**Background**

We are a hobby brand that sells radio-control parts and has them made under contract. Builders of small model aircraft, cars and desk robots want a digital micro metal-gear servo that fits the mounts and horns they already own. It turns an output shaft to the angle that a pulse commands and holds it there. A jammed linkage should not end its life.

**Goals**

- At 6 V: 0.245 N m at stall, 600 deg/s unloaded, 120 degrees of travel.
- Running load 0.08 N m, intermittent (8 N on a 10 mm horn), for 2.4 W or less.
- Work from 4.8 to 6.0 V and obey the standard pulse, 1,520 µs at neutral.
- Survive a linkage that stays jammed under command.
- Let the owner change gears with a small screwdriver.
- Mass 10 g.

**Constraints**

- 200,000 a year; works cost below US$4, with lead and plug.
- Panel opening 23.6 x 12.4 mm. Two 2 mm screws, 28.4 mm apart, on its long centre line.
- Output axis on that line, 8.6 mm inside one screw.
- At most 18.5 mm below the panel's upper face, 32 mm tall to the shaft's tip and 36 mm long overall.
- Shaft: 20-tooth spline, 3.9 mm over the teeth, with an M2 horn screw.
- The shaft takes the horn's pull at stall (24.5 N sideways at its tip) and a 50 N push when a horn is pressed on.
- Three-core lead, at least 160 mm long. Its plug fits three 0.64 mm square pins at 2.54 mm pitch, plus in the middle.
- Used in dry to very humid air. Protection from water is not required.

The designer's answer:

**What the horn asks of the motor**

The opening comes first. With a wall each side, 12.4 mm leaves about 10 mm inside, so I look at brushed motors in a flat-sided can of 10 x 8 x 12 mm. One with bonded NdFeB magnets gives 2.4 mN m and draws 1.1 A at stall on 6 V, and idles at 25,000 rpm. Ferrite has roughly half the flux, so the same winding would give about half the torque.

600 deg/s is 100 rpm, so the ratio must stay below 250. Four meshes of the sizes that fit give 83:1. At 90% a mesh that is 2.24 x 83 x 0.66 = 0.12 N m, about half of what is asked. (2.24 mN m is what remains of the motor's torque behind 0.4 ohm of lead and bridge.) A fifth mesh makes it 9:22, 9:30, 10:32, 12:30 and 10:32, or 209:1. Stall becomes 2.24 x 209 x 0.59 = 0.28 N m, and idle speed 25,000 / 209 = 120 rpm, or 719 deg/s before friction.

The running load then needs 0.08 / (209 x 0.59) = 0.65 mN m, or 0.30 A. The 2.4 W limit is 0.4 A at 6 V, which leaves 0.1 A for idling losses and electronics. The 83:1 train would draw about 0.67 A.

**Five meshes in a 21 mm room**

Laid out in a line, the centre distances alone add up to 27.9 mm, and the case is 21.4 mm long inside. So I fold the train. The three slow meshes each have 42 teeth in all at module 0.3, and so share one distance of 6.3 mm. They climb back and forth between the output axis and one fixed pin. The free gear on the output axis runs on the output's own spindle. The first gear stands to one side, 3.12 mm from the motor and 5.86 mm from the pin.

The motor stands upright at the far end, shaft up. Lying down, its 12 mm and the 9.6 mm angle sensor already make 21.6 mm, with no room for a shaft. The sensor hangs under the output, and the board lies below it.

A deck between gears and motor suggests a case of three pieces: a middle case with the deck, and a cover above and below. Gears go on from above, motor and electronics from below. A two-piece tub would need a separate gear plate, one more joint between the bearings. The mounting tabs belong to the top cover, which also holds the output's upper bearing, so most of the horn's pull reaches the frame within one piece.

The largest wheel is 10.17 mm across its tips in a cover 11.9 mm wide. With about 0.18 mm of clearance, the wall beside it thins to about 0.67 mm, and beside the first gear to about 0.46 mm. ABS is stable in damp but hard to fill at that thickness. PA6 is easier to fill, but damp can swell it by 0.7%, or 0.04 mm on a 6.3 mm centre distance. So the three case pieces are moulded in PA12, which costs more but takes up about a quarter of the water, for 0.01 mm. The gear seats count for more: if each were 0.05 mm out, two could open a mesh by 0.1 mm. I hold each to 0.025 mm, which means correcting the mould after its first shots. Damp and seats together then open a mesh by 0.06 mm at most, instead of 0.14 mm. To keep its overlap there, every wheel except the output's has teeth with an addendum of 1.1 modules. At this volume moulds pay, and they ask for half a degree of draft and openings that need no side cores.

**Where 64 N goes**

At stall the last mesh carries 280 / 4.8 = 58 N tangentially, 64 N along the line of action. On the output wheel, 2.4 mm thick, that is 58 / (2.4 x 0.3 x 0.4) = 201 MPa in bending, about 0.6 of the yield of free-cutting brass. Its ten-tooth pinion has thinner roots, so it is case-hardened 16MnCr5. The other slow gears are brass C360, turned and hobbed. Each brass wheel but the output's is pressed onto the turned-down teeth of its pinion.

The two fastest gears carry 2 to 4 N at a tooth. I mould them, the motor pinion in PA6 and the first gear in acetal, which saves mass and cost.

The pin takes about 47 N from the last mesh into the cover, 2.6 mm from the middle of the teeth. On 1.22 mm that is about 690 MPa, so I buy a hardened, ground dowel, which yields above 1,500 MPa. It presses on the cover's socket with 47 / (1.22 x 1.5) = 26 MPa. A pip on the roof makes room for its end.

The output runs in a 4.0 mm bore in the cover and, by its 1.47 mm spindle, in the deck. Mesh and horn together can put 87 N on the upper bore: 87 / (3.94 x 2.0) = 11 MPa at low speed. PA12 yields at about 40 MPa, so plain bores can take that, and the cost aim rules out ball bearings. A 50 N push goes down through the free gear onto a 1.7 mm² ring on the deck, 29 MPa.

**Angle, current and lead**

A 5 kOhm carbon potentiometer reads the output. A magnetic sensor would not wear, but the cost aim decides against it. The spindle's flats are 0.03 mm wider than the rotor's sprung slot, so no motion is lost there. The rotor floats and carries no gear load.

The FR4 board has a small controller, a regulator and a 1.8 A bridge. After 1 s of drive without progress it drops to a third of the voltage. That cuts the heat in a stalled motor from 6.6 W to about 0.7 W (2² / 5.45). After 10 s it lets go. Two wires run to the motor and three to the potentiometer, with loops of slack. The lead leaves through a slot in the bottom cover, kinked between a lip there and a tongue of the middle case, so that a tug does not reach the solder.

**Closing it and opening it**

The wires are soldered on the bench. Motor, potentiometer and board go into the middle case from below. Pin, lower gear, first gear, free gear and upper gear follow from above. The output comes last, and its spindle is long enough to find the potentiometer while the wheel is still 0.85 mm above its pinion's teeth, so it can be turned to fit. Then come both covers, four 1.1 x 18 mm cross-head screws from below, and the label. The same screws open it for new gears. They release the bottom cover too, so the owner has to hold the stack together.

**Against the brief**

- Stall torque at 6 V: met by calculation with a cool motor, 0.28 N m. Copper 40 K warmer leaves 0.24 N m; if the buyer wants 0.245 warm, the ratio must rise to about 213. At 4.8 V about 0.22 N m.
- Speed at 6 V: to be tested, 719 deg/s less friction.
- Travel of 120 degrees: the 210-degree track allows it, but the limits are set in firmware, so to be tested. There is no hard stop.
- 2.4 W at the running load: to be tested; the margin is the 0.1 A above.
- Supply range, pulse and jam protection: to be tested, since the firmware is still to be written.
- Mass: missed. I estimate 10.9 g without the lead, of which the motor is 3.4 g and the metal gears with the spindle about 4 g. Aluminium 7075 instead of brass for the output gear and upper wheel, about 2.5 g together, would save 2.5 x (1 - 2.8 / 8.5) = 1.7 g, but wear sooner. That leaves 9.2 g, again without the lead and still to be weighed. The lead's 0.5 cm³ of plastic and copper could take it past 10 g again; if the buyer's 10 g includes the lead, more metal must go. Does the buyer want aluminium, or 10.9 g with brass teeth?
- Opening: met, 23.3 x 12.1 mm at the widest. Screws and output axis: met in place, at 28.4 and 8.6 mm, but the 2.0 mm tab holes must grow to about 2.2 mm to clear the screws.
- Outer limits: met, 16.6 mm below the panel's face, 28.9 mm tall, 32.4 mm long.
- Spline, horn screw and plug: met, with 20 teeth at 3.9 mm, M2, and 2.54 mm pitch with plus in the middle. Lead: met, 180 mm.
- Horn pull: met by calculation for bearings and pin; the tabs are to be tested. The spindle takes up to 33 N at the deck, 33 x 4.9 / 0.31 = 520 MPa, so its 42CrMo4 must be ordered quenched and tempered (900 MPa), which isn't specified yet. Horn push: to be tested, since the deck may bend under 50 N; if the gears then bind, its 1.2 mm must grow.
- Gear change by screwdriver: met, though the pin comes off with the top cover and has to be guided back through its two gears.
- Cost: not costed, so US$4 stays open until every part and the assembly are priced. Plain bearings, the carbon potentiometer and two moulded gears serve it.
- Humid air: to be tested. I estimate that with a PA6 case and seats 0.05 mm out, one mesh would briefly lose overlap and run rough in 1 to 4% of a lot. PA12 and the closer seats leave less than half of that opening. Whether PA12 fills the 0.46 mm wall, carries the loads though softer than dry PA6, and ends the rough running has to be tested.

The model that follows still has brass gears and 2.0 mm tab holes. I hold back its release until the holes and the spindle's heat treatment are put right, the PA12 case has proved itself in damp and under load, and the buyer has chosen the gear metal.

Two more weak spots stay open. Play at the horn is about 2 degrees by estimate, because moulded bores need room. The buyer has to say whether that is close enough; if not, the bores need reaming. The brass output teeth will bed in against the steel pinion at stall. If repeated jams make the play grow, that wheel must be steel.

design.py (build123d, millimetres) builds the pieces and their assembly, and ends with product, the parts list, where each made piece names the folder of its shop programs. Its other words: bodies: what moves as one, the first standing still; joins: how the copies of a body hold; joints: a tree, each at 0 in the pose drawn; couples: gears, screws, belts and cables; cables: drawn only; order: each copy with the way it comes from, and how far; show: about six seconds of the product at work; stands: false if it is held, hung or bolted down; mounted: what a wall, door or bench holds; yearly: how many are made in a year; spec: the ratings, loads, sizes and flows of such a product; drives: what moves each axis; tools: tool points with their payload; tolerances: datums, sizes and fits that matter, by piece. Part 1 of 2:

FILE: design.py
"""Digital micro servo, 9 g class: three-piece case, five spur meshes (209 : 1), 20-tooth output spline."""

import math
from typing import NamedTuple

from build123d import *


# ---------------------------------------------------------------- case
WIDTH, LENGTH = 12.0, 23.2  # half-way up the middle case
BOTTOM_H, MIDDLE_H = 5.5, 10.5
DECK_Z = BOTTOM_H + MIDDLE_H  # the levels of top cover, middle case and gears count from this deck
WALL, ROOF_T, DECK_T = 0.9, 1.0, 1.2
DRAFT = 0.5
CORNER_R, EDGE_R, RIM_R, SEAM_BREAK = 0.4, 0.25, 0.15, 0.08
INSIDE_R, BREAK = 0.25, 0.1
LEAD_IN, SHORT_LEAD_IN = 0.3, 0.2  # the short one where a wall or a bearing has no more to spare


def lean(height):
    """How far a drafted wall moves in over its height."""
    return height * math.tan(math.radians(DRAFT))


LOW_SEAM = (WIDTH + lean(MIDDLE_H), LENGTH + lean(MIDDLE_H))
HIGH_SEAM = (WIDTH - lean(MIDDLE_H), LENGTH - lean(MIDDLE_H))

SHOULDER_H, TURRET_H, WEB_H = 5.4, 9.3, 7.1
TURRET_D, LOBE_D, BLEND_R = 11.75, 5.8, 0.3
RING_D, RING_TOP_D, RING_H, RING_R = 5.8, 5.2, 0.2, 0.5
PIP_D, PIP_H = 1.8, 0.6
SLOPE_FROM, SLOPE_DROP = 3.0, 1.1
SLOPE_R = ((LENGTH / 2 - SLOPE_FROM) ** 2 + SLOPE_DROP**2) / (2 * SLOPE_DROP)
LABEL_W, LABEL_L, LABEL_T, LABEL_R, LABEL_Y = 9.6, 4.9, 0.2, 0.6, 8.2
LABEL_TILT = math.degrees(math.asin((LABEL_Y - SLOPE_FROM) / SLOPE_R))
LABEL_SINK, LABEL_MARGIN = 0.2, 0.2
TAB_SPAN, TAB_W, TAB_T, TAB_LEVEL, TAB_R = 32.4, 11.2, 1.6, 0.6, 0.9
TAB_HOLE_D, TAB_HOLE_PITCH, TAB_BOSS_D = 2.0, 28.4, 3.5  # 9 g servo mounting, for 2 mm screws
TAB_RIM, TAB_INNER_RIM, TAB_RECESS, TAB_ROOT_R = 0.7, 0.4, 0.5, 0.2
PAD_D, PAD_H, PAD_PITCH = 1.8, 0.1, 6.6  # ejector pads under the tabs

SCREW_X, SCREW_Y = 4.85, 10.45
SCREWS = [(sx * SCREW_X, sy * SCREW_Y) for sy in (-1, 1) for sx in (-1, 1)]
SCREW_D, SCREW_L, SCREW_HEAD_D, SCREW_HEAD_H = 1.1, 18, 2.1, 0.8
SCREW_CLEAR_D, SCREW_PILOT_D = 1.2, 0.85
SCREW_PILOT_DEPTHS = (4.4, 4.4, 3.6, 3.6)  # to a wall's thickness under the roof
COLUMN_REACH, COLUMN_SINK = 1.2, 0.65  # from a screw to its column's inner faces, and to its outer ones
PEG_X, PEG_Y, PEG_D, PEG_H, PEG_HOLE_D = 4.95, 9.1, 0.8, 1.1, 0.9
PEGS = [(-PEG_X, -PEG_Y), (PEG_X, -PEG_Y), (-PEG_X, PEG_Y)]
LUG_L, LUG_W, LUG_H = 1.7, 0.6, 0.6
LUG_Y = 3.9
RECESS_REACH, RECESS_H, RECESS_R = 1.15, SCREW_HEAD_H, 0.9
HEEL_L, HEEL_RISE = 2.3, 0.65  # the base curves up toward the cable end
SLOT_W, SLOT_REACH, TONGUE_END, TONGUE_PLAY = 3.7, 1.6, 1.8, 0.05
GRIP_H = 1.5  # the lip that squeezes the lead by a fifth against the tongue and kinks it there
DIMPLE_D, DIMPLE_DEPTH, NUB_D, NUB_SINK = 1.7, 0.3, 0.8, 0.12
TOP_DIMPLE_AT, TOP_DIMPLE_D, TOP_DIMPLE_DEPTH = (-1.0, -2.0), 1.3, 0.1
WINDOW_X, WINDOW_Y, WINDOW_W, WINDOW_L = -4.6, -4.7, 0.9, 2.4
DECK_SLOT_W, DECK_SLOT_L, DECK_SLOT_Y = 1.0, 2.7, 7.5  # beside the motor's bush, clear of the first gear's post
RIB_W, RIB_REACH, RIB_PLAY = 0.8, 1.0, 0.05
POT_SEAT_H, POT_PRESS, PIN_BOSS_D, PIN_BOSS_H = 3.0, 0.1, 2.6, 2.2
HOOK_W, HOOK_T, HOOK_BARB, HOOK_NOSE, HOOK_ANGLE = 1.2, 0.5, 0.3, 0.8, 45  # the potentiometer's two snap hooks
HOOK_WINDOW = 1.0  # in the deck over each barb
PARTITION_H, MOTOR_REST_L, MOTOR_REST_PITCH, MOTOR_REST_PLAY = 7.3, 3.0, 5.6, 0.3


# ---------------------------------------------------------------- gear train
class Gear(NamedTuple):
    module: float
    teeth: int
    shift: float
    pressure_angle: float = 25  # teeth this stout keep the brass output wheel at about 0.6 of its yield in bending
    thinning: float = 0.012  # its share of the mesh's backlash, to which the bearings add their play
    addendum: float = 1.0
    dedendum: float = 1.25

    @property
    def pitch_d(self):
        return self.module * self.teeth

    @property
    def tip_d(self):
        return self.pitch_d + 2 * self.module * (self.addendum + self.shift)

    @property
    def root_d(self):
        return self.pitch_d - 2 * self.module * (self.dedendum - self.shift)


SHIFT, MOULDED_SHIFT, MOULDED_ROOT_R = 0.15, 0.2, 0.05  # the pinions need a shift against undercut
LONG_ADDENDUM = 1.1  # it keeps the teeth in contact when the nylon case has swollen with damp
# Moulded teeth have more backlash, and the two pinions' are shortened to a tip land of 0.3 modules
FINE_TEETH = {"pressure_angle": 20, "thinning": 0.025}
MOTOR_PINION = Gear(0.2, 9, MOULDED_SHIFT, addendum=0.975, dedendum=1.35, **FINE_TEETH)
FIRST_WHEEL = Gear(0.2, 22, -MOULDED_SHIFT, addendum=LONG_ADDENDUM, **FINE_TEETH)
FIRST_PINION = Gear(0.3, 9, MOULDED_SHIFT, thinning=0.03, addendum=0.9)
LOWER_WHEEL = Gear(0.3, 30, -MOULDED_SHIFT, addendum=LONG_ADDENDUM)
LOWER_PINION, FREE_WHEEL = Gear(0.3, 10, SHIFT), Gear(0.3, 32, -SHIFT, addendum=LONG_ADDENDUM)
FREE_PINION, UPPER_WHEEL = Gear(0.3, 12, SHIFT), Gear(0.3, 30, -SHIFT, addendum=LONG_ADDENDUM)
UPPER_PINION, OUTPUT_WHEEL = Gear(0.3, 10, SHIFT), Gear(0.3, 32, -SHIFT)
MOTOR_APART, MIDDLE_APART = 0.02, 0.01  # the first gear's centres are this much wide, since the load pushes it either way on its post


def centres(pinion, wheel):
    return (pinion.pitch_d + wheel.pitch_d) / 2


OUTPUT_Y, MOTOR_Y = -5.6, 6.9
MIDDLE_Y = OUTPUT_Y + centres(UPPER_PINION, OUTPUT_WHEEL)
TO_MIDDLE, TO_MOTOR, SPAN = centres(FIRST_PINION, LOWER_WHEEL) + MIDDLE_APART, centres(MOTOR_PINION, FIRST_WHEEL) + MOTOR_APART, MOTOR_Y - MIDDLE_Y
FIRST_SWING = math.acos((TO_MIDDLE**2 + SPAN**2 - TO_MOTOR**2) / (2 * TO_MIDDLE * SPAN))
OUTPUT_AT, MIDDLE_AT, MOTOR_AT = (0, OUTPUT_Y), (0, MIDDLE_Y), (0, MOTOR_Y)
FIRST_AT = (-TO_MIDDLE * math.sin(FIRST_SWING), MIDDLE_Y + TO_MIDDLE * math.cos(FIRST_SWING))

END_PLAY, LOOSE_PLAY, TIP_ROOM = 0.05, 0.1, 0.2
# Plays on the diameter, as small as turned and moulded faces allow; they leave about 2 degrees of backlash at the output
RUN_PLAY, DECK_PLAY, JOURNAL_PLAY, POST_PLAY = 0.03, 0.05, 0.06, 0.07
SEAT_BAND, FIRST_BORE_BAND, SEAT_POSITION = [-0.035, 0.035], [-0.02, 0.05], 0.05  # moulded gear seats: limits on the diameter, and the zone of their centres
TOP_PLAY = 0.15  # between each stack of gears and the top cover
PRESS, SPINDLE_PRESS = 0.03, 0.02  # interference on the diameter
PINION_PRESS = 0.02  # it only takes up play: a flat drives the motor pinion, and the top cover keeps it down
COLLAR_H, TOOTH_BREAK = 0.1, 0.08  # thrust collars at the pinions' ends
PIN_BORE, PIN_L, PIN_TOP, PIN_HEADROOM = 1.25, 12, 9.3, 0.25  # a ground pin, captive between two blind holes
PIN_D = PIN_BORE - RUN_PLAY
PIN_SOCKET_D = PIN_D - PRESS
SPINDLE_BORE = 1.5
SPINDLE_D = SPINDLE_BORE - RUN_PLAY
DECK_BORE = SPINDLE_D + DECK_PLAY
PILOT_D, PILOT_H = 2.2, 0.25  # the cone that centres the free gear on the deck until the spindle comes


class Cluster(NamedTuple):
    """A brass wheel, pressed onto the turned-down teeth of its pinion."""

    wheel: Gear
    pinion: Gear
    face: float  # the wheel's thickness
    length: float  # the pinion's, over its collars
    seat_d: float  # the wheel's bore
    bore: float
    pilot: float = 0.0  # the height of a cone under the lower collar

    @property
    def collar_d(self):
        return self.pinion.root_d - 2 * COLLAR_H


LOWER = Cluster(LOWER_WHEEL, LOWER_PINION, face=0.7, length=2.4, seat_d=3.0, bore=PIN_BORE)
FREE = Cluster(FREE_WHEEL, FREE_PINION, face=1.0, length=3.5, seat_d=3.6, bore=SPINDLE_BORE, pilot=PILOT_H)
UPPER = Cluster(UPPER_WHEEL, UPPER_PINION, face=1.6, length=4.8, seat_d=3.0, bore=PIN_BORE)
LOWER_LEVEL, FREE_LEVEL = END_PLAY, 1.1
UPPER_LEVEL = LOWER_LEVEL + LOWER.length + END_PLAY
OUTPUT_LEVEL = FREE_LEVEL + FREE.length + END_PLAY
FIRST_PINION_H, FIRST_BORE, FIRST_COLLAR_D = 1.1, 1.35, 2.0  # the height is over the collar
FIRST_WHEEL_H = 1.0
FIRST_TOP = END_PLAY + FIRST_PINION_H + FIRST_WHEEL_H
KEEPER_D, KEEPER_OFFSET = 1.4, 0.3  # the cover's posts that keep the first gear and the motor pinion down
MOTOR_PINION_TOP, MOTOR_HUB_D, MOTOR_HUB_TOP = 3.35, 2.2, 0.9
MOTOR_SHAFT_TOP = 0.7  # the shaft and its flat end in the pinion's hub, so that the teeth stand on a solid core

OUTPUT_FACE, OUTPUT_H = 2.4, 8.25
JOURNAL_BORE, JOURNAL_TOP, JOURNAL_FILLET = 4.0, 5.05, 0.15
JOURNAL_D = JOURNAL_BORE - JOURNAL_PLAY
BOSS_LEVEL, PAD_LEVEL = OUTPUT_LEVEL + OUTPUT_FACE + TOP_PLAY, UPPER_LEVEL + UPPER.length + TOP_PLAY  # the cover's two thrust faces
SPLINE_TEETH, SPLINE_D, SPLINE_ROOT_D, SPLINE_LAND = 20, 3.9, 3.5, 0.1  # 20-tooth micro servo spline
SPLINE_FROM, SPLINE_CHAMFER, SPLINE_UNDER_CHAMFER, NECK_D = 5.5, 0.4, 0.15, 3.4
HORN_THREAD_D, HORN_THREAD_PITCH, HORN_THREAD_L, TAP_DRILL_D = 2, 0.4, 4, 1.6  # M2 horn screw
SOCKET_D, SPINDLE_HEAD_H = 2.0, 2.4  # the spindle's seat in the output gear
# The spindle is long enough to find the potentiometer's slot while the output wheel is still out of mesh and free to turn
SPINDLE_L, SPINDLE_FLATS_L, SPINDLE_TIP_D, SPINDLE_TIP_L = 9.4, 3.6, 0.7, 0.4
POT_SLOT, POT_GRIP = 1.0, 0.03  # the flats are pressed between the rotor's sprung ones, without lost motion
SPINDLE_FLATS = POT_SLOT + POT_GRIP

# ---------------------------------------------------------------- motor and potentiometer
MOTOR_D, MOTOR_FLATS, MOTOR_L, MOTOR_PLAY = 10, 8, 12, 0.05  # M10 can
POCKET_PLAY, POCKET_FLAT_W = MOTOR_PLAY + lean(MIDDLE_H - DECK_T), 5.8  # at the pocket's mouth
MOTOR_CAN_T, MOTOR_CAP_H, MOTOR_TAIL_D, MOTOR_TAIL_H = 0.45, 2.0, 3.5, 0.6
MOTOR_BUSH_D, MOTOR_BUSH_H, MOTOR_SHAFT_D = 3.7, 0.6, 1.0
MOTOR_RUN_PLAY = 0.02
MOTOR_SHAFT_FLAT = 0.85  # over the flat of its D-cut end
MOTOR_SHAFT_L, MOTOR_PINION_LEVEL = DECK_T + MOTOR_SHAFT_TOP, MOTOR_BUSH_H + END_PLAY - DECK_T
ARMATURE_D, ARMATURE_L, ARMATURE_TOP, AIR_GAP = 6.6, 6.0, -2.0, 0.15
POLES, POLE_W, SHOE_T, SLOT_GAP = 3, 1.6, 0.45, 0.8  # a stack of 0.35 laminations on a steel shaft
COIL_T, SLOT_LINER, COIL_GAP = 1.35, 0.05, 0.2  # each coil fills its half of two slots, clear of the shoes and of its neighbours
MAGNET_W, COMMUTATOR_D, CAP_FLOOR_T = 5.9, 1.8, 0.9
MOTOR_TAG_X, TAG_W, TAG_T, TAG_L = 3.4, 1.0, 0.2, 1.0
POT_D, POT_H, POT_WALL, POT_HUB_D, POT_DISC_D = 9.6, 3.2, 0.7, 3.8, 7.6
POT_FLOAT = 0.15  # its rotor floats all ways and takes none of the spindle's load
POT_JAW_T, POT_SLIT_L, POT_SLIT_W = 0.4, 2.2, 0.25
POT_EAR_H, POT_TAG_OFFSET, POT_TAG_PITCH = 1.1, 2.6, 1.8
MOTOR_Z = POT_Z = DECK_Z - DECK_T

# ---------------------------------------------------------------- board, lead and plug
BOARD_W, BOARD_L, BOARD_T, BOARD_R = 10, 11.8, 0.8, 0.5
BOARD_Y, BOARD_Z, BOARD_PLAY = -3.2, 3.9, 0.2
BOARD_RIBS_Y, BOARD_LEDGES_Y = (-7.8, 2.4), (-6.2, 0.4)
NOTCH_R, STUD_D, STUD_PRESS = 0.5, 0.6, 0.1  # the board is pressed between four studs, one in each of its notches
NOTCHES = [(side * BOARD_W / 2, y - BOARD_Y) for side in (-1, 1) for y in BOARD_RIBS_Y]
STUD_X = BOARD_W / 2 - NOTCH_R + (STUD_D - STUD_PRESS) / 2
WIRE_HOLE_D, WIRE_PITCH, WIRE_ROW_Y, WIRE_ROW_X, BIAS_ROOM = 0.6, 1.4, 4.8, 3.6, 1.6
LEAD_HOLES = [(k * WIRE_PITCH, -WIRE_ROW_Y) for k in (-1, 0, 1)]  # signal, plus, ground
POT_HOLES = [(x - WIRE_ROW_X, WIRE_ROW_Y) for x in (0, WIRE_PITCH, 2 * WIRE_PITCH + BIAS_ROOM)]  # ground, wiper, 3.3 V
MOTOR_HOLES = [(WIRE_ROW_X - k * WIRE_PITCH, WIRE_ROW_Y) for k in (0, 1)]
CORE_D = 1.1
WIRE_D, WIRE_BEND_R, WIRE_LOOP = 0.6, 1.85, 4.0  # inner wires
PLUG_W, PLUG_L, PLUG_T, PLUG_KEY, PLUG_PITCH, PLUG_PIN = 7.9, 14, 2.7, 0.5, 2.54, 0.64  # JR servo plug, for 0.64 square pins
PLUG_CELL, PLUG_NOSE, PLUG_LATCH_AT, PLUG_LATCH_L, PLUG_SLIT = 1.8, 1.0, 4.5, 2.0, 0.25
CONTACT_W, CONTACT_BOX_L, CONTACT_L = 1.7, 5.5, 11

BASE = (Align.CENTER, Align.CENTER, Align.MIN)
HEAD = (Align.CENTER, Align.CENTER, Align.MAX)


# ================================================================ shared sketches
def level(z):
    return Plane.XY.offset(z)


UNDERSIDE = -Plane.XY


def drafted(outline, height, radius=0.0):
    """An extrusion, upward or downward, that narrows by the mould's draft; the radius rounds its far end."""
    solids = []
    for face in outline.faces():
        with BuildPart(mode=Mode.PRIVATE) as prism:
            extrude(face, abs(height), dir=(0, 0, height))
            walls = prism.faces().sort_by(Axis.Z)[1:-1]
            draft(walls, Plane(face.center(), z_dir=(0, 0, height)), DRAFT)
            if radius:
                fillet(prism.edges().group_by(Axis.Z)[-1 if height > 0 else 0], radius)
        solids.append(prism.part)
    return solids


def polar(radius, angle):
    return radius * math.cos(angle), radius * math.sin(angle)


def case_outline(size, inset=0.0, plane=Plane.XY):
    with BuildSketch(plane, mode=Mode.PRIVATE) as outline:
        RectangleRounded(size[0] - 2 * inset, size[1] - 2 * inset, CORNER_R)
    return outline.sketch


def discs(diameter, places, plane=Plane.XY):
    with BuildSketch(plane, mode=Mode.PRIVATE) as circles:
        with Locations(*places):
            Circle(diameter / 2)
    return circles.sketch


def strip(width, length, y, plane):
    with BuildSketch(plane, mode=Mode.PRIVATE) as rectangle:
        with Locations((0, y)):
            Rectangle(width, length)
    return rectangle.sketch


def corner_squares(reach, radius, plane):
    """A rounded square over each corner of the case, reaching in past its screw."""
    side = 4 * reach
    with BuildSketch(plane, mode=Mode.PRIVATE) as squares:
        with GridLocations(2 * (SCREW_X - reach) + side, 2 * (SCREW_Y - reach) + side, 2, 2):
            RectangleRounded(side, side, radius)
    return squares.sketch


def columns(plane, reach=COLUMN_REACH):
    """The four screw columns, each sunk into the two walls of its corner."""
    side = reach + COLUMN_SINK
    with BuildSketch(plane, mode=Mode.PRIVATE) as squares:
        with GridLocations(2 * (SCREW_X - reach) + side, 2 * (SCREW_Y - reach) + side, 2, 2):
            RectangleRounded(side, side, CORNER_R)
    return squares.sketch


def gear_outline(gear, plane=Plane.XY, root_r=0.0):
    """Involute teeth, the first of them on +x."""
    pressure = math.radians(gear.pressure_angle)
    base, tip, root = gear.pitch_d / 2 * math.cos(pressure), gear.tip_d / 2, gear.root_d / 2
    foot, pitch = max(base, root), 2 * math.pi / gear.teeth
    at_base = (math.pi / 2 + 2 * gear.shift * math.tan(pressure) - gear.thinning / gear.module) / gear.teeth + math.tan(pressure) - pressure

    def half_tooth(radius):
        roll = math.acos(min(base / radius, 1))
        return at_base - math.tan(roll) + roll

    with BuildLine(mode=Mode.PRIVATE) as tooth:
        for side in (-1, 1):
            ThreePointArc(*(polar(r, side * half_tooth(r)) for r in (foot, (foot + tip) / 2, tip)))
            if root < foot:
                Line(*(polar(r, side * half_tooth(foot)) for r in (root, foot)))
        ThreePointArc(*(polar(tip, k * half_tooth(tip)) for k in (-1, 0, 1)))
        ThreePointArc(*(polar(root, a) for a in (half_tooth(foot), pitch / 2, pitch - half_tooth(foot))))
    with BuildSketch(plane, mode=Mode.PRIVATE) as outline:
        make_face([edge.rotate(Axis.Z, 360 * k / gear.teeth) for k in range(gear.teeth) for edge in tooth.edges()])
        if root_r:
            fillet(outline.vertices().group_by(lambda corner: round(math.hypot(corner.X, corner.Y), 3))[0], root_r)
    return outline.sketch


def section(corners):
    """Half a section through the z axis, as (radius, z) corners."""
    with BuildSketch(Plane.XZ, mode=Mode.PRIVATE) as half:
        Polygon(*corners, align=None)
    return half.sketch


def flatted(diameter, flats, plane):
    """A circle with two flats that face along y."""
    with BuildSketch(plane, mode=Mode.PRIVATE) as outline:
        Circle(diameter / 2)
        Rectangle(2 * diameter, flats, mode=Mode.INTERSECT)
    return outline.sketch


def d_shape(diameter, over_flat, plane):
    """A circle with one flat, which faces +x."""
    with BuildSketch(plane, mode=Mode.PRIVATE) as outline:
        Circle(diameter / 2)
        with Locations((over_flat - diameter / 2, 0)):
            Rectangle(diameter, diameter, align=(Align.MIN, Align.CENTER), mode=Mode.SUBTRACT)
    return outline.sketch


def web_outline(inset, plane):
    """Turret and lobe, with the webs that fill the two notches between them."""
    big, small = TURRET_D / 2 - inset, LOBE_D / 2 - inset
    slant = math.asin((big - small) / (MIDDLE_Y - OUTPUT_Y))
    right = [(r * math.cos(slant), y + r * math.sin(slant)) for r, y in ((big, OUTPUT_Y), (small, MIDDLE_Y))]
    left = [(-x, y) for x, y in right]
    with BuildSketch(plane, mode=Mode.PRIVATE) as outline:
        with BuildLine():
            ThreePointArc(left[0], (0, OUTPUT_Y - big), right[0])
            Line(*right)
            ThreePointArc(right[1], (0, MIDDLE_Y + small), left[1])
            Line(*left)
        make_face()
    return outline.sketch


def turret_outline(inset, plane):
    with BuildSketch(plane, mode=Mode.PRIVATE) as outline:
        for at, diameter in ((OUTPUT_AT, TURRET_D), (MIDDLE_AT, LOBE_D)):
            with Locations(at):
                Circle(diameter / 2 - inset)
    return outline.sketch


def side_outline(inset):
    """The top cover from the side: a flat shoulder, then a roof that falls to the motor end."""
    end, top, radius = LENGTH / 2 + WALL, SHOULDER_H - inset, SLOPE_R - inset
    low = top - radius + math.sqrt(radius**2 - (end - SLOPE_FROM) ** 2)
    with BuildSketch(Plane.YZ, mode=Mode.PRIVATE) as side:
        with BuildLine():
            Polyline((end, low), (end, -WALL), (-end, -WALL), (-end, top), (SLOPE_FROM, top))
            TangentArc((SLOPE_FROM, top), (end, low), tangent=(1, 0))
        make_face()
    return side.sketch


LABEL_SEAT = Location((0, SLOPE_FROM, SHOULDER_H - SLOPE_R), (-LABEL_TILT, 0, 0)) * Location((0, 0, SLOPE_R - LABEL_SINK))


# ================================================================ case
def gear_room():
    """What the core leaves hollow in the top cover."""
    ceiling = TURRET_H - ROOF_T
    with BuildPart(mode=Mode.PRIVATE) as room:
        add(drafted(case_outline(HIGH_SEAM, WALL), SHOULDER_H))
        extrude(side_outline(ROOF_T), WIDTH, both=True, mode=Mode.INTERSECT)
        fillet(roof_edges(room), INSIDE_R)
        add(drafted(columns(level(SHOULDER_H)), -SHOULDER_H), mode=Mode.SUBTRACT)
        add(drafted(discs(PEG_D + 2 * TIP_ROOM, PEGS, level(SHOULDER_H)), -SHOULDER_H), mode=Mode.SUBTRACT)
        for at, gear, height in ((OUTPUT_AT, FREE_WHEEL, ceiling), (MIDDLE_AT, UPPER_PINION, ceiling), (FIRST_AT, FIRST_WHEEL, SHOULDER_H / 2)):
            add(drafted(discs(gear.tip_d + 2 * TIP_ROOM, [at]), height, INSIDE_R))  # the walls are scalloped round the wheels
        upper_wheel_top = UPPER_LEVEL + COLLAR_H + UPPER.face  # the roof is relieved over it for the whole of its end play
        add(drafted(discs(UPPER_WHEEL.tip_d + 2 * TIP_ROOM, [MIDDLE_AT]), upper_wheel_top + TOP_PLAY + TIP_ROOM, BREAK))
        add(drafted(web_outline(WALL, Plane.XY), WEB_H - WALL, INSIDE_R))
        with Locations((*OUTPUT_AT, BOSS_LEVEL)):  # bearing boss
            Cylinder(JOURNAL_BORE / 2 + WALL, TURRET_H, align=BASE, mode=Mode.SUBTRACT)
        with Locations((*MIDDLE_AT, PAD_LEVEL)):  # the pin's boss, and the upper gear's thrust pad
            Cylinder(UPPER.collar_d / 2 + TIP_ROOM, ROOF_T, align=BASE, mode=Mode.SUBTRACT)
        with Locations((FIRST_AT[0], FIRST_AT[1] + KEEPER_OFFSET, FIRST_TOP + TOP_PLAY), (*MOTOR_AT, MOTOR_PINION_TOP + TOP_PLAY)):
            Cylinder(KEEPER_D / 2, SHOULDER_H, align=BASE, mode=Mode.SUBTRACT)
    return room.part


def roof_edges(block):
    """The edges round shoulder and roof, without the line on which these two meet."""
    return [e for e in block.edges() if e.bounding_box().min.Z > SHOULDER_H / 2 and abs(e.center().Y - SLOPE_FROM) > EDGE_R]


def mounting_tabs():
    top = TAB_LEVEL + TAB_T
    with BuildPart(mode=Mode.PRIVATE) as tabs:
        with BuildSketch(level(TAB_LEVEL)):
            RectangleRounded(TAB_W, TAB_SPAN, TAB_R)
        extrude(amount=TAB_T)
        fillet(tabs.edges().group_by(Axis.Z)[-1], RIM_R)
        with BuildSketch(level(TAB_LEVEL)):
            RectangleRounded(TAB_W - 2 * TAB_RIM, TAB_SPAN - 2 * TAB_RIM, EDGE_R)
            Rectangle(TAB_W, HIGH_SEAM[1] + 2 * TAB_INNER_RIM, mode=Mode.SUBTRACT)
            with GridLocations(0, TAB_HOLE_PITCH, 1, 2):
                Circle(TAB_BOSS_D / 2, mode=Mode.SUBTRACT)
        extrude(amount=TAB_RECESS, mode=Mode.SUBTRACT)
        with Locations(level(TAB_LEVEL + TAB_RECESS)), GridLocations(PAD_PITCH, TAB_HOLE_PITCH, 2, 2):
            Cylinder(PAD_D / 2, PAD_H, align=HEAD)
        with Locations(level(top)), GridLocations(0, TAB_HOLE_PITCH, 1, 2):
            Hole(TAB_HOLE_D / 2)
    return tabs.part


def make_top_cover():
    foot = SHOULDER_H - ROOF_T
    with BuildPart() as turret:
        add(drafted(turret_outline(-lean(ROOF_T), level(foot)), TURRET_H - foot))
        fillet([e for e in turret.edges() if e.bounding_box().size.Z > ROOF_T and OUTPUT_Y + WALL < e.center().Y < MIDDLE_Y - BLEND_R], CORNER_R)
        fillet(turret.edges().group_by(Axis.Z)[-1], EDGE_R)
        with Locations((*OUTPUT_AT, TURRET_H)):
            Cone(RING_D / 2, RING_TOP_D / 2, RING_H, align=BASE)
        fillet([e for e in turret.edges(Select.LAST) if e.is_closed], RING_R)

    with BuildPart() as cover:
        add(drafted(case_outline(HIGH_SEAM, plane=level(TAB_LEVEL)), SHOULDER_H))
        extrude(side_outline(0), WIDTH, both=True, mode=Mode.INTERSECT)
        fillet(roof_edges(cover), EDGE_R)
        extrude(case_outline(HIGH_SEAM), TAB_LEVEL)
        chamfer(cover.edges().group_by(Axis.Z)[0], SEAM_BREAK)
        add(mounting_tabs())
        tab_tops = cover.edges().filter_by(Axis.X).filter_by_position(Axis.Z, TAB_LEVEL + TAB_T - RIM_R / 2, TAB_LEVEL + TAB_T + RIM_R / 2)
        fillet([e for e in tab_tops if abs(e.center().Y) < LENGTH / 2], TAB_ROOT_R)
        add(drafted(web_outline(-lean(ROOF_T), level(foot)), WEB_H - foot))
        web_walls = [f for f in cover.faces() if f.bounding_box().size.Z > ROOF_T and f.center().Z > SHOULDER_H]
        fillet([e for f in web_walls for e in f.edges() if e.center().Z < SHOULDER_H + BLEND_R], BLEND_R)
        add(turret.part)
        with Locations((*MIDDLE_AT, TURRET_H)):
            Cylinder(PIP_D / 2, PIP_H, align=BASE)
        fillet(cover.edges().group_by(Axis.Z)[-1], EDGE_R)
        with BuildSketch(Plane(LABEL_SEAT)):
            RectangleRounded(LABEL_W + 2 * LABEL_MARGIN, LABEL_L + 2 * LABEL_MARGIN, EDGE_R)
        extrude(amount=ROOF_T / 2, dir=(0, 0, 1), mode=Mode.SUBTRACT)
        add(gear_room(), mode=Mode.SUBTRACT)
        with Locations(*PEGS):
            Cylinder(PEG_D / 2, PEG_H, align=HEAD)
        chamfer(cover.edges().group_by(Axis.Z)[0], SHORT_LEAD_IN)
        for at, depth in zip(SCREWS, SCREW_PILOT_DEPTHS):
            with Locations(at):
                Cylinder(SCREW_PILOT_D / 2, depth, align=BASE, mode=Mode.SUBTRACT)
                Cone(SCREW_D / 2, SCREW_PILOT_D / 2, BREAK, align=BASE, mode=Mode.SUBTRACT)
        with Locations((*OUTPUT_AT, BOSS_LEVEL)):
            Cylinder(JOURNAL_BORE / 2, TURRET_H, align=BASE, mode=Mode.SUBTRACT)
            Cone(JOURNAL_BORE / 2 + LEAD_IN, JOURNAL_BORE / 2, LEAD_IN, align=BASE, mode=Mode.SUBTRACT)
        with Locations((*MIDDLE_AT, PAD_LEVEL)):
            Cylinder(PIN_SOCKET_D / 2, PIN_TOP + PIN_HEADROOM - PAD_LEVEL, align=BASE, mode=Mode.SUBTRACT)
            Cone(PIN_D / 2 + LEAD_IN, PIN_SOCKET_D / 2, SHORT_LEAD_IN, align=BASE, mode=Mode.SUBTRACT)
        with Locations((*TOP_DIMPLE_AT, TURRET_H)):
            Cone(TOP_DIMPLE_D / 4, TOP_DIMPLE_D / 2, TOP_DIMPLE_DEPTH, align=HEAD, mode=Mode.SUBTRACT)
    return cover.part


def side_ribs(plane, places):
    """Ribs on both long walls, each sunk half-way into its wall."""
    inner = WIDTH / 2 - WALL
    with BuildSketch(plane, mode=Mode.PRIVATE) as ribs:
        with Locations(*((side * (inner + (WALL / 2 - RIB_REACH) / 2), y) for side in (-1, 1) for y in places)):
            Rectangle(RIB_REACH + WALL / 2, RIB_W)
    return ribs.sketch


def motor_pocket(z):
    """The motor's pocket where it is widest, at the lower seam."""
    return flatted(MOTOR_D + 2 * POCKET_PLAY, MOTOR_FLATS + 2 * POCKET_PLAY, Plane((*MOTOR_AT, z)))


def pocket_lead_in(z, way):
    """A chamfer on the wall that lies on each of the can's flats, from the mouth at z into the pocket."""
    span, flare = MOTOR_FLATS + 2 * POCKET_PLAY, 2 * SHORT_LEAD_IN
    with BuildPart(mode=Mode.PRIVATE) as wedge:
        loft([strip(POCKET_FLAT_W, span + flare, MOTOR_Y, level(z)), strip(POCKET_FLAT_W, span - flare, MOTOR_Y, level(z + way * flare))])
    return wedge.part


HOOKS = [Location((*OUTPUT_AT, -DECK_T), (0, 0, 90 + side * HOOK_ANGLE)) for side in (-1, 1)]
HOOK_FACE, HOOK_LEDGE = POT_D / 2 + END_PLAY, -POT_H - LOOSE_PLAY


def pot_hook():
    """An arm that hangs from the deck beside the potentiometer, with a barb under its rim."""
    barb, tip, back = POT_D / 2 - HOOK_BARB, HOOK_LEDGE - HOOK_NOSE, HOOK_FACE + HOOK_T
    with BuildPart(mode=Mode.PRIVATE) as hook:
        corners = [(HOOK_FACE, 0), (HOOK_FACE, HOOK_LEDGE), (barb, HOOK_LEDGE), (barb, HOOK_LEDGE - SHORT_LEAD_IN), (HOOK_FACE, tip), (back, tip), (back + lean(-tip), 0)]
        extrude(section(corners[::-1]), HOOK_W / 2, both=True)
    return hook.part


def hook_window():
    """The way by which the mould reaches through the deck to a barb's ledge."""
    with BuildPart(mode=Mode.PRIVATE) as window:
        with Locations((HOOK_FACE, 0, HOOK_LEDGE)):
            Box(HOOK_WINDOW, HOOK_W, DECK_T - HOOK_LEDGE, align=(Align.MAX, Align.CENTER, Align.MIN))
    return window.part


def make_middle_case():
    depth, board_top = MIDDLE_H - DECK_T, BOARD_Z + BOARD_T - DECK_Z
    partition_y = MOTOR_Y - MOTOR_FLATS / 2 - MOTOR_PLAY - WALL / 2 - lean(depth)
    with BuildPart() as case:
        add(drafted(case_outline(LOW_SEAM, plane=level(-MIDDLE_H)), MIDDLE_H))
        add(drafted(case_outline(LOW_SEAM, WALL, level(-MIDDLE_H)), depth, INSIDE_R), mode=Mode.SUBTRACT)
        add(drafted(columns(level(-DECK_T)), -depth))

        # motor pocket: a partition lies on one flat of the can, the end wall on the other
        add(drafted(strip(WIDTH - WALL, WALL + 2 * lean(depth), partition_y, level(-DECK_T)), -PARTITION_H))
        add(drafted(motor_pocket(-MIDDLE_H), depth), mode=Mode.SUBTRACT)
        add(pocket_lead_in(-MIDDLE_H, 1), mode=Mode.SUBTRACT)
        chamfer([e for e in case.edges().filter_by(Axis.X) if abs(e.center().Z + DECK_T + PARTITION_H) < BREAK and e.center().Y > partition_y], LEAD_IN)

        # the potentiometer is pressed between four crush ribs; the one on the partition carries the boss of the middle pin
        with Locations((*MIDDLE_AT, -DECK_T)):
            Cylinder(PIN_BOSS_D / 2, PIN_BOSS_H, align=HEAD)
        end_wall = (WALL - LENGTH) / 2
        add(drafted(strip(RIB_W, partition_y - end_wall, (partition_y + end_wall) / 2, level(-DECK_T)), -POT_SEAT_H))

        # ribs reach past the seam, where they locate the bottom cover; the board lies on their ends, between their studs
        add(drafted(side_ribs(level(-DECK_T), BOARD_RIBS_Y), board_top + DECK_T))
        with Locations(*((side * STUD_X, y, board_top) for side in (-1, 1) for y in BOARD_RIBS_Y)):
            Cylinder(STUD_D / 2, BOARD_T + LEAD_IN, align=HEAD)
        chamfer(case.edges().group_by(Axis.Z)[0], SHORT_LEAD_IN)
        with BuildSketch(level(-MIDDLE_H)):
            Rectangle(*LOW_SEAM)
            Rectangle(LOW_SEAM[0] - 2 * (WALL + RIB_PLAY), LENGTH, mode=Mode.SUBTRACT)
        extrude(amount=-BOTTOM_H, mode=Mode.SUBTRACT)
        with Locations((*OUTPUT_AT, -DECK_T)):
            Cylinder((POT_D - POT_PRESS) / 2, POT_SEAT_H, align=HEAD, mode=Mode.SUBTRACT)
        with Locations((*OUTPUT_AT, -DECK_T - POT_SEAT_H)):
            Cone(POT_D / 2 + LOOSE_PLAY, (POT_D - POT_PRESS) / 2, LEAD_IN, align=BASE, mode=Mode.SUBTRACT)
            Cylinder(POT_D / 2 + LOOSE_PLAY, MIDDLE_H, align=HEAD, mode=Mode.SUBTRACT)
        with Locations(*HOOKS):
            add(pot_hook())
            add(hook_window(), mode=Mode.SUBTRACT)

        # the tongue that closes the cable slot and pinches the lead against the bottom cover's lip
        add(drafted(strip(SLOT_W - 2 * TONGUE_PLAY, WALL, (WALL - LOW_SEAM[1]) / 2, level(-MIDDLE_H)), TONGUE_END - BOTTOM_H))
        chamfer(case.edges().group_by(Axis.Z)[0].filter_by(Axis.X), SHORT_LEAD_IN)

        # on the deck: the first gear's post, the free gear's boss, and two lugs inside the cover's walls
        with Locations(FIRST_AT):
            Cylinder((FIRST_BORE - POST_PLAY) / 2, FIRST_TOP, align=BASE)
        fillet([e for e in case.edges(Select.LAST) if e.is_closed], SHORT_LEAD_IN)
        with Locations(OUTPUT_AT):
            Cylinder(FREE.collar_d / 2, FREE_LEVEL - END_PLAY, align=BASE)
        with BuildSketch():
            with Locations((0, LUG_Y)), GridLocations(HIGH_SEAM[0] - 2 * (WALL + RIB_PLAY) - LUG_W, 0, 2, 1):
                SlotOverall(LUG_L, LUG_W, rotation=90)
        extrude(amount=LUG_H)
        chamfer(case.edges().filter_by_position(Axis.Z, LUG_H, LUG_H), SHORT_LEAD_IN)

        # openings of the deck; the motor's bush fits its hole without play
        with BuildSketch():
            with Locations(MOTOR_AT):
                Circle(MOTOR_BUSH_D / 2)
            with Locations((-DECK_SLOT_L / 2, DECK_SLOT_Y)):
                SlotOverall(DECK_SLOT_L, DECK_SLOT_W)
        extrude(amount=-DECK_T, mode=Mode.SUBTRACT)
        with Locations((*MOTOR_AT, -DECK_T)):
            Cone(MOTOR_BUSH_D / 2 + BREAK, MOTOR_BUSH_D / 2, BREAK, align=BASE, mode=Mode.SUBTRACT)
        with Locations(*PEGS):
            CounterSinkHole(PEG_HOLE_D / 2, PEG_HOLE_D / 2 + BREAK, DECK_T, 90)
        add(drafted(strip(WINDOW_W, WINDOW_L, 0, Plane((WINDOW_X, WINDOW_Y, -DECK_T - INSIDE_R))), DECK_T + INSIDE_R), mode=Mode.SUBTRACT)
        with Locations((*OUTPUT_AT, FREE_LEVEL - END_PLAY)):
            CounterSinkHole(DECK_BORE / 2, PILOT_D / 2 + END_PLAY, FREE_LEVEL + DECK_T, 90)
        with Locations(MIDDLE_AT):
            CounterSinkHole(PIN_D / 2, PIN_D / 2 + SHORT_LEAD_IN, PIN_L - PIN_TOP, 90)
        with Locations(*SCREWS):
            Cylinder(SCREW_CLEAR_D / 2, DECK_T, align=HEAD, mode=Mode.SUBTRACT)
        add(drafted(discs(SCREW_CLEAR_D + 2 * lean(depth), SCREWS, level(-MIDDLE_H)), depth), mode=Mode.SUBTRACT)
    return case.part


def cable_slot():
    """The slot in the bottom cover's end wall, which also notches its floor."""
    return drafted(strip(SLOT_W, 2 * SLOT_REACH, -LENGTH / 2, level(BOTTOM_H)), -BOTTOM_H)


def under_heel():
    """What the base loses where it curves up toward the cable end."""
    start, end = HEEL_L - LENGTH / 2, -LENGTH / 2 - END_PLAY
    with BuildSketch(Plane.YZ, mode=Mode.PRIVATE) as side:
        with BuildLine():
            TangentArc((start, 0), (end, HEEL_RISE), tangent=(-1, 0))
            Polyline((end, HEEL_RISE), (end, 0), (start, 0))
        make_face()
    return side.sketch


def cover_mouth(z, flare):
    """The bottom cover's opening between walls and columns, for its lead-in."""
    with BuildSketch(level(z), mode=Mode.PRIVATE) as mouth:
        add(case_outline(LOW_SEAM, WALL - flare))
        add(corner_squares(COLUMN_REACH - flare, CORNER_R - flare, Plane.XY), mode=Mode.SUBTRACT)
    return mouth.sketch


def make_bottom_cover():
    with BuildPart() as cover:
        add(drafted(case_outline(LOW_SEAM, plane=level(BOTTOM_H)), -BOTTOM_H))
        chamfer(cover.edges().group_by(Axis.Z)[-1], SEAM_BREAK)
        extrude(under_heel(), WIDTH, both=True, mode=Mode.SUBTRACT)
        base = [e for e in cover.edges() if e.bounding_box().max.Z < RECESS_H]
        fillet([e for e in base if abs(e.center().Y + LENGTH / 2 - HEEL_L) > BREAK], RIM_R)
        add(drafted(case_outline(LOW_SEAM, WALL, level(BOTTOM_H)), -(BOTTOM_H - WALL), INSIDE_R), mode=Mode.SUBTRACT)

        # screw columns, over open recesses for the heads
        add(drafted(columns(level(WALL)), BOTTOM_H - WALL))
        loft([cover_mouth(BOTTOM_H, SHORT_LEAD_IN), cover_mouth(BOTTOM_H - 2 * SHORT_LEAD_IN, -SHORT_LEAD_IN)], mode=Mode.SUBTRACT)
        extrude(columns(level(WALL), RECESS_REACH + WALL), RECESS_H)
        extrude(corner_squares(RECESS_REACH, RECESS_R, Plane.XY), RECESS_H, mode=Mode.SUBTRACT)
        with Locations(*SCREWS):
            Cylinder(SCREW_CLEAR_D / 2, BOTTOM_H, align=BASE, mode=Mode.SUBTRACT)

        # ledges that keep the board on its studs, and two rests behind the motor
        extrude(side_ribs(level(WALL), BOARD_LEDGES_Y), BOARD_Z - BOARD_PLAY - WALL)
        with Locations((*MOTOR_AT, WALL)), GridLocations(0, MOTOR_REST_PITCH, 1, 2):
            Box(MOTOR_REST_L, RIB_W, MOTOR_Z - MOTOR_L - WALL - MOTOR_REST_PLAY, align=BASE)
        add(drafted(motor_pocket(BOTTOM_H), MOTOR_Z - MOTOR_L - MOTOR_REST_PLAY - BOTTOM_H), mode=Mode.SUBTRACT)
        add(pocket_lead_in(BOTTOM_H, -1), mode=Mode.SUBTRACT)
        add(cable_slot(), mode=Mode.SUBTRACT)
        add(drafted(strip(SLOT_W, RIB_W, SLOT_REACH + (RIB_W - LENGTH) / 2, level(WALL)), GRIP_H - WALL, RIM_R))

        # the dimple and its nub, with the floor raised behind it
        with Locations((0, 0, WALL)):
            Cone(DIMPLE_D / 2 + WALL, DIMPLE_D / 2, DIMPLE_DEPTH, align=BASE)
        Cone(DIMPLE_D / 2, DIMPLE_D / 2 - DIMPLE_DEPTH / 2, DIMPLE_DEPTH, align=BASE, mode=Mode.SUBTRACT)
        with Locations((0, 0, NUB_SINK)):
            Cylinder(NUB_D / 2, DIMPLE_DEPTH, align=BASE)
    return cover.part


def make_label():
    with BuildPart() as label:
        with BuildSketch():
            RectangleRounded(LABEL_W, LABEL_L, LABEL_R)
        extrude(amount=LABEL_T)
    return label.part


def make_case_screw():
    arm_l, arm_w, recess_depth = 1.4, 0.3, 0.6
    with BuildPart() as screw:
        Cylinder(SCREW_HEAD_D / 2, SCREW_HEAD_H, align=BASE)
        fillet(screw.edges().group_by(Axis.Z)[-1], SCREW_HEAD_H / 2)
        revolve(section([(0, 0), (0, -SCREW_L), (0.1 * SCREW_D, -SCREW_L), (SCREW_D / 2, 0.8 * SCREW_D - SCREW_L), (SCREW_D / 2, 0)]), Axis.Z)
        with BuildPart(mode=Mode.SUBTRACT):
            with Locations((0, 0, SCREW_HEAD_H)):
                for angle in (0, 90):
                    Box(arm_l, arm_w, recess_depth, rotation=(0, 0, angle), align=HEAD)
                Cone(arm_w, arm_l / 2, recess_depth, align=HEAD, mode=Mode.INTERSECT)
    return screw.part


# ================================================================ gears: teeth, pin, spindle and journal run in white grease
def make_motor_pinion():
    hub, top, bore = (z - MOTOR_PINION_LEVEL for z in (MOTOR_HUB_TOP, MOTOR_PINION_TOP, MOTOR_SHAFT_TOP))
    tip = MOTOR_PINION.tip_d / 2
    with BuildPart() as pinion:
        extrude(gear_outline(MOTOR_PINION, level(hub), MOULDED_ROOT_R), top - hub)
        revolve(section([(tip - LEAD_IN, top), (tip + LEAD_IN, top - 2 * LEAD_IN), (tip + LEAD_IN, top)]), Axis.Z, mode=Mode.SUBTRACT)
        Cylinder(MOTOR_HUB_D / 2, hub, align=BASE)
        extrude(d_shape(MOTOR_SHAFT_D - PINION_PRESS, MOTOR_SHAFT_FLAT - PINION_PRESS, Plane.XY), bore, mode=Mode.SUBTRACT)
        Cone(MOTOR_SHAFT_D / 2 + BREAK, MOTOR_SHAFT_D / 2 - 2 * BREAK, 3 * BREAK, align=BASE, mode=Mode.SUBTRACT)
    return pinion.part

def make_first_gear():
    with BuildPart() as gear:
        Cylinder(FIRST_COLLAR_D / 2, COLLAR_H, align=BASE)
        extrude(gear_outline(FIRST_PINION, level(COLLAR_H), MOULDED_ROOT_R), FIRST_PINION_H - COLLAR_H)
        extrude(gear_outline(FIRST_WHEEL, level(FIRST_PINION_H), MOULDED_ROOT_R), FIRST_WHEEL_H)
        with Locations(UNDERSIDE):
            CounterSinkHole(FIRST_BORE / 2, FIRST_BORE / 2 + SHORT_LEAD_IN, counter_sink_angle=90)
    return gear.part


def wheel_for(cluster):
    with BuildPart() as wheel:
        extrude(gear_outline(cluster.wheel), cluster.face)
        with Locations(level(cluster.face)):
            CounterSinkHole(cluster.seat_d / 2, cluster.seat_d / 2 + TOOTH_BREAK, counter_sink_angle=90)
    return wheel.part


def pinion_blank(cluster):
    """Outside of the turned blank as (radius, z), upward: pilot, lower collar from z = 0, seat for the wheel, teeth, upper collar."""
    collar, seat, tip = cluster.collar_d / 2, (cluster.seat_d + PRESS) / 2, cluster.pinion.tip_d / 2
    shoulder, top = COLLAR_H + cluster.face, cluster.length - COLLAR_H
    pilot = [(PILOT_D / 2 - cluster.pilot, -cluster.pilot), (PILOT_D / 2, 0)] if cluster.pilot else []
    lower = [(collar, 0), (collar, COLLAR_H), (seat - TOOTH_BREAK, COLLAR_H), (seat, COLLAR_H + 2 * TOOTH_BREAK), (seat, shoulder)]
    return [*pilot, *lower, (tip, shoulder), (tip, top - SHORT_LEAD_IN), (tip - SHORT_LEAD_IN, top), (collar, top), (collar, cluster.length)]


def pinion_for(cluster):
    """The bore's lead-in is where the shaft enters: the pin from below, the spindle from above."""
    with BuildPart() as pinion:
        revolve(section([(0, -cluster.pilot), *pinion_blank(cluster), (0, cluster.length)]), Axis.Z)
        extrude(gear_outline(cluster.pinion, level(-cluster.pilot)), cluster.pilot + cluster.length, mode=Mode.INTERSECT)
        with Locations(level(cluster.length) if cluster.pilot else UNDERSIDE):
            CounterSinkHole(cluster.bore / 2, cluster.bore / 2 + LEAD_IN, counter_sink_angle=90)
    return pinion.part


def make_lower_wheel():
    return wheel_for(LOWER)


def make_lower_pinion():
    return pinion_for(LOWER)


def make_free_wheel():
    return wheel_for(FREE)


def make_free_pinion():
    return pinion_for(FREE)


def make_upper_wheel():
    return wheel_for(UPPER)


def make_upper_pinion():
    return pinion_for(UPPER)


def spline_corners():
    pitch, land = 2 * math.pi / SPLINE_TEETH, SPLINE_LAND / SPLINE_D
    tooth = [(SPLINE_ROOT_D, land - pitch / 2), (SPLINE_D, -land), (SPLINE_D, land), (SPLINE_ROOT_D, pitch / 2 - land)]
    return [polar(d / 2, k * pitch + a) for k in range(SPLINE_TEETH) for d, a in tooth]


def output_stem():
    """Outside of journal, neck and spline as (radius, z), from the wheel's face up."""
    journal, neck, spline = JOURNAL_D / 2, NECK_D / 2, SPLINE_D / 2
    return [
        (journal, OUTPUT_FACE), (journal, JOURNAL_TOP - SHORT_LEAD_IN), (journal - SHORT_LEAD_IN, JOURNAL_TOP), (neck, JOURNAL_TOP), (neck, SPLINE_FROM),
        (spline - SPLINE_UNDER_CHAMFER, SPLINE_FROM), (spline, SPLINE_FROM + SPLINE_UNDER_CHAMFER), (spline, OUTPUT_H - SPLINE_CHAMFER), (spline - SPLINE_CHAMFER, OUTPUT_H),
    ]


def make_output_gear():
    with BuildPart() as gear:
        extrude(gear_outline(OUTPUT_WHEEL), OUTPUT_FACE)
        revolve(section([(0, OUTPUT_FACE), *output_stem(), (0, OUTPUT_H)]), Axis.Z)
        fillet([e for e in gear.edges().filter_by_position(Axis.Z, OUTPUT_FACE, OUTPUT_FACE) if e.is_closed], JOURNAL_FILLET)
        with BuildSketch(level(SPLINE_FROM)):
            Circle(SPLINE_D)
            Polygon(*spline_corners(), align=None, mode=Mode.SUBTRACT)
        extrude(amount=OUTPUT_H - SPLINE_FROM, mode=Mode.SUBTRACT)
        Hole(TAP_DRILL_D / 2)
        with Locations(level(OUTPUT_H)):
            CounterSinkHole(HORN_THREAD_D / 2, HORN_THREAD_D / 2 + SHORT_LEAD_IN, HORN_THREAD_L, 90)
        with Locations(UNDERSIDE):
            CounterSinkHole(SOCKET_D / 2, SOCKET_D / 2 + BREAK, SPINDLE_HEAD_H, 90)
    return gear.part


def spindle_outline():
    """Outside of the spindle as (radius, z), from its tip to its head, whose underside is z = 0."""
    shank, head = SPINDLE_D / 2, (SOCKET_D + SPINDLE_PRESS) / 2
    return [(SPINDLE_TIP_D / 2, -SPINDLE_L), (shank, SPINDLE_TIP_L - SPINDLE_L), (shank, 0), (head, 0), (head, SPINDLE_HEAD_H - 2 * BREAK), (head - BREAK, SPINDLE_HEAD_H)]


def make_output_spindle():
    with BuildPart() as spindle:
        revolve(section([(0, -SPINDLE_L), *spindle_outline(), (0, SPINDLE_HEAD_H)]), Axis.Z)
        with Locations((0, 0, -SPINDLE_L)), GridLocations(0, SPINDLE_FLATS + SPINDLE_D, 1, 2):
            Box(2 * SPINDLE_D, SPINDLE_D, SPINDLE_FLATS_L, align=BASE, mode=Mode.SUBTRACT)
    return spindle.part


def make_middle_pin():
    with BuildPart() as pin:
        Cylinder(PIN_D / 2, PIN_L, align=BASE)
        chamfer(pin.edges().filter_by(GeomType.CIRCLE), PIN_D / 10)
    return pin.part


# ================================================================ motor: front face at z = 0, shaft up
def make_motor_can():
    length = MOTOR_L - MOTOR_CAP_H
    with BuildPart() as can:
        extrude(flatted(MOTOR_D, MOTOR_FLATS, Plane.XY), -length)
        fillet(can.edges().group_by(Axis.Z)[-1], MOTOR_CAN_T)
        extrude(flatted(MOTOR_D - 2 * MOTOR_CAN_T, MOTOR_FLATS - 2 * MOTOR_CAN_T, level(-MOTOR_CAN_T)), -length, mode=Mode.SUBTRACT)
        Hole(MOTOR_BUSH_D / 2)
    return can.part


def make_motor_bush():
    with BuildPart() as bush:
        with Locations((0, 0, -MOTOR_CAN_T)):
            Cylinder(MOTOR_BUSH_D / 2, MOTOR_BUSH_H + MOTOR_CAN_T, align=BASE)
        chamfer(bush.edges().group_by(Axis.Z)[-1], BREAK)
        Hole((MOTOR_SHAFT_D + MOTOR_RUN_PLAY) / 2)
    return bush.part


def make_motor_magnet():
    with BuildPart() as magnet:
        with BuildSketch(level(ARMATURE_TOP)):
            Circle(MOTOR_D / 2 - MOTOR_CAN_T)
            Rectangle(MOTOR_D, MAGNET_W, align=(Align.MIN, Align.CENTER), mode=Mode.INTERSECT)
            Circle(ARMATURE_D / 2 + AIR_GAP, mode=Mode.SUBTRACT)
        extrude(amount=-ARMATURE_L)
    return magnet.part


def make_motor_end_cap():
    with BuildPart() as cap:
        extrude(flatted(MOTOR_D, MOTOR_FLATS, level(-MOTOR_L)), MOTOR_CAP_H)
        with Locations((0, 0, -MOTOR_L)):
            Cylinder(MOTOR_TAIL_D / 2, MOTOR_TAIL_H, align=HEAD)
        with Locations(level(MOTOR_CAP_H - MOTOR_L)):
            CounterBoreHole((MOTOR_SHAFT_D + MOTOR_RUN_PLAY) / 2, ARMATURE_D / 2, MOTOR_CAP_H - CAP_FLOOR_T, MOTOR_CAP_H + TIP_ROOM)
    return cap.part


def make_motor_rotor():
    with BuildPart() as rotor:
        with BuildSketch(level(ARMATURE_TOP)):
            Circle(ARMATURE_D / 2)
            Circle(ARMATURE_D / 2 - SHOE_T, mode=Mode.SUBTRACT)
            with PolarLocations(ARMATURE_D / 2, POLES, start_angle=180 / POLES):
                Rectangle(4 * SHOE_T, SLOT_GAP, mode=Mode.SUBTRACT)
            with PolarLocations(0, POLES):
                Rectangle(ARMATURE_D / 2 - SHOE_T / 2, POLE_W, align=(Align.MIN, Align.CENTER))
            Circle(COMMUTATOR_D / 2)
        extrude(amount=-ARMATURE_L)
        with Locations((0, 0, MOTOR_SHAFT_L)):
            Cylinder(MOTOR_SHAFT_D / 2, MOTOR_SHAFT_L + MOTOR_L, align=HEAD)
        chamfer(rotor.edges().group_by(Axis.Z)[-1], BREAK)
        with Locations((MOTOR_SHAFT_FLAT, 0, MOTOR_BUSH_H)):
            Box(MOTOR_SHAFT_D, MOTOR_SHAFT_D, MOTOR_SHAFT_L, align=BASE, mode=Mode.SUBTRACT)
        with Locations((0, 0, CAP_FLOOR_T + END_PLAY - MOTOR_L)):
            Cylinder(COMMUTATOR_D / 2, MOTOR_CAP_H, align=BASE)
    return rotor.part


def make_motor_coil():
    with BuildPart() as coil:
        with BuildSketch(Plane.YZ.offset(COMMUTATOR_D / 2 + TIP_ROOM)):
            with Locations((0, ARMATURE_TOP - ARMATURE_L / 2)):
                RectangleRounded(POLE_W + 2 * COIL_T, ARMATURE_L + 2 * COIL_T, COIL_T)
                Rectangle(POLE_W, ARMATURE_L, mode=Mode.SUBTRACT)
        extrude(amount=ARMATURE_D / 2)
        with BuildSketch():
            Circle(ARMATURE_D / 2 - SHOE_T - SLOT_LINER)
            with Locations((COIL_GAP, 0)):
                Polygon((0, 0), *(polar(ARMATURE_D, side * math.pi / POLES) for side in (-1, 1)), align=None, mode=Mode.INTERSECT)
        extrude(amount=-MOTOR_L, mode=Mode.INTERSECT)
    return coil.part


def make_solder_tag():
    with BuildPart() as tag:
        Box(TAG_W, TAG_T, TAG_L, align=HEAD)
        fillet(tag.edges().filter_by(Axis.Y).group_by(Axis.Z)[0], TAG_W / 3)
    return tag.part


# ================================================================ potentiometer: top face at z = 0
def make_pot_body():
    with BuildPart() as body:
        Cylinder(POT_D / 2, POT_H, align=HEAD)
        chamfer(body.edges().group_by(Axis.Z)[-1], LEAD_IN)
        with Locations((WINDOW_X, WINDOW_Y - OUTPUT_Y, POT_EAR_H)):  # the ear that keys it in the deck's window
            Box(WINDOW_W - LOOSE_PLAY, WINDOW_L - LOOSE_PLAY, POT_EAR_H + POT_H, align=HEAD)
        with Locations((0, 0, -POT_WALL)):
            Cylinder(POT_DISC_D / 2 + TIP_ROOM, POT_H - 2 * POT_WALL, align=HEAD, mode=Mode.SUBTRACT)
        Hole(POT_HUB_D / 2 + POT_FLOAT)
    return body.part


def make_pot_rotor():
    with BuildPart() as rotor:
        with Locations((0, 0, -POT_H / 2)):
            Cylinder(POT_HUB_D / 2, POT_H - 2 * POT_FLOAT)
            Cylinder(POT_DISC_D / 2, POT_H - 2 * (POT_WALL + POT_FLOAT))
        with BuildSketch():  # the hole, and a slit behind each of its flats
            add(flatted(SPINDLE_D, POT_SLOT, Plane.XY))
            with GridLocations(0, POT_SLOT + 2 * POT_JAW_T + POT_SLIT_W, 1, 2):
                SlotOverall(POT_SLIT_L, POT_SLIT_W)
        extrude(amount=-POT_H, mode=Mode.SUBTRACT)
        with Locations((0, 0, -POT_FLOAT)):
            Cone(POT_SLOT / 2 - BREAK, POT_SLOT / 2 + LEAD_IN, BREAK + LEAD_IN, align=HEAD, mode=Mode.SUBTRACT)
    return rotor.part


# ================================================================ board and plug
def make_board():
    with BuildPart() as board:
        with BuildSketch() as outline:
            Rectangle(BOARD_W, BOARD_L)
            fillet(outline.vertices().group_by(Axis.Y)[0], BOARD_R)
            with Locations(*NOTCHES):
                Circle(NOTCH_R, mode=Mode.SUBTRACT)
            with Locations(*LEAD_HOLES, *POT_HOLES, *MOTOR_HOLES):
                Circle(WIRE_HOLE_D / 2, mode=Mode.SUBTRACT)
        extrude(amount=BOARD_T)
    return board.part


def make_plug_housing():
    """The wires enter at x = 0, on the middle of its thickness."""
    rear = (Align.MIN, Align.CENTER, Align.CENTER)
    with BuildPart() as plug:
        Box(PLUG_L, PLUG_W, PLUG_T, align=rear)
        chamfer(plug.edges().filter_by(Axis.X).group_by(Axis.Z)[0], PLUG_KEY)
        with GridLocations(0, PLUG_PITCH, 1, 3):
            Box(PLUG_L - PLUG_NOSE, PLUG_CELL, PLUG_CELL, align=rear, mode=Mode.SUBTRACT)
            Box(PLUG_L, 1.5 * PLUG_PIN, 1.5 * PLUG_PIN, align=rear, mode=Mode.SUBTRACT)
            with Locations((PLUG_L - PLUG_LATCH_AT, 0, 0)):
                Box(PLUG_LATCH_L, PLUG_CELL, PLUG_T, align=BASE, mode=Mode.SUBTRACT)
            with Locations((PLUG_L - PLUG_LATCH_AT - 2 * PLUG_LATCH_L, 0, 0)), GridLocations(0, PLUG_CELL - PLUG_SLIT, 1, 2):
                Box(3 * PLUG_LATCH_L, PLUG_SLIT, PLUG_T, align=BASE, mode=Mode.SUBTRACT)
    return plug.part


def make_plug_contact():
    """The crimp barrel begins at x = 0; the box that takes the pin is its other end."""
    rear = (Align.MIN, Align.CENTER, Align.CENTER)
    with BuildPart() as contact:
        with BuildSketch(Plane.YZ):
            Circle(CORE_D / 2 + TAG_T)
        extrude(amount=CONTACT_L - CONTACT_BOX_L)
        with Locations((CONTACT_L - CONTACT_BOX_L, 0, 0)):
            Box(CONTACT_BOX_L, CONTACT_W, CONTACT_W, align=rear)
            Box(CONTACT_BOX_L, PLUG_PIN, PLUG_PIN, align=rear, mode=Mode.SUBTRACT)
    return contact.part


# ================================================================ places
def bearing(start, end):
    return math.degrees(math.atan2(end[1] - start[1], end[0] - start[0]))


def meshing(at, teeth, mate_at, mate_teeth, mate_turn):
    """The turn that sets a gear's gaps on the teeth of its mate."""
    line = bearing(mate_at, at)
    return line + 180 + (180 - (mate_turn - line) * mate_teeth) / teeth


def on_axis(at, height, turn=0.0):
    return Location((*at, DECK_Z + height), (0, 0, turn))


# Every pinion points a tooth at its wheel; the first gear is one piece, so the motor pinion takes its turn from it.
FIRST_TURN = bearing(FIRST_AT, MIDDLE_AT)
MOTOR_TURN = meshing(MOTOR_AT, MOTOR_PINION.teeth, FIRST_AT, FIRST_WHEEL.teeth, FIRST_TURN)
LOWER_TURN = meshing(MIDDLE_AT, LOWER_WHEEL.teeth, FIRST_AT, FIRST_PINION.teeth, FIRST_TURN)
TO_OUTPUT, TO_PIN = bearing(MIDDLE_AT, OUTPUT_AT), bearing(OUTPUT_AT, MIDDLE_AT)
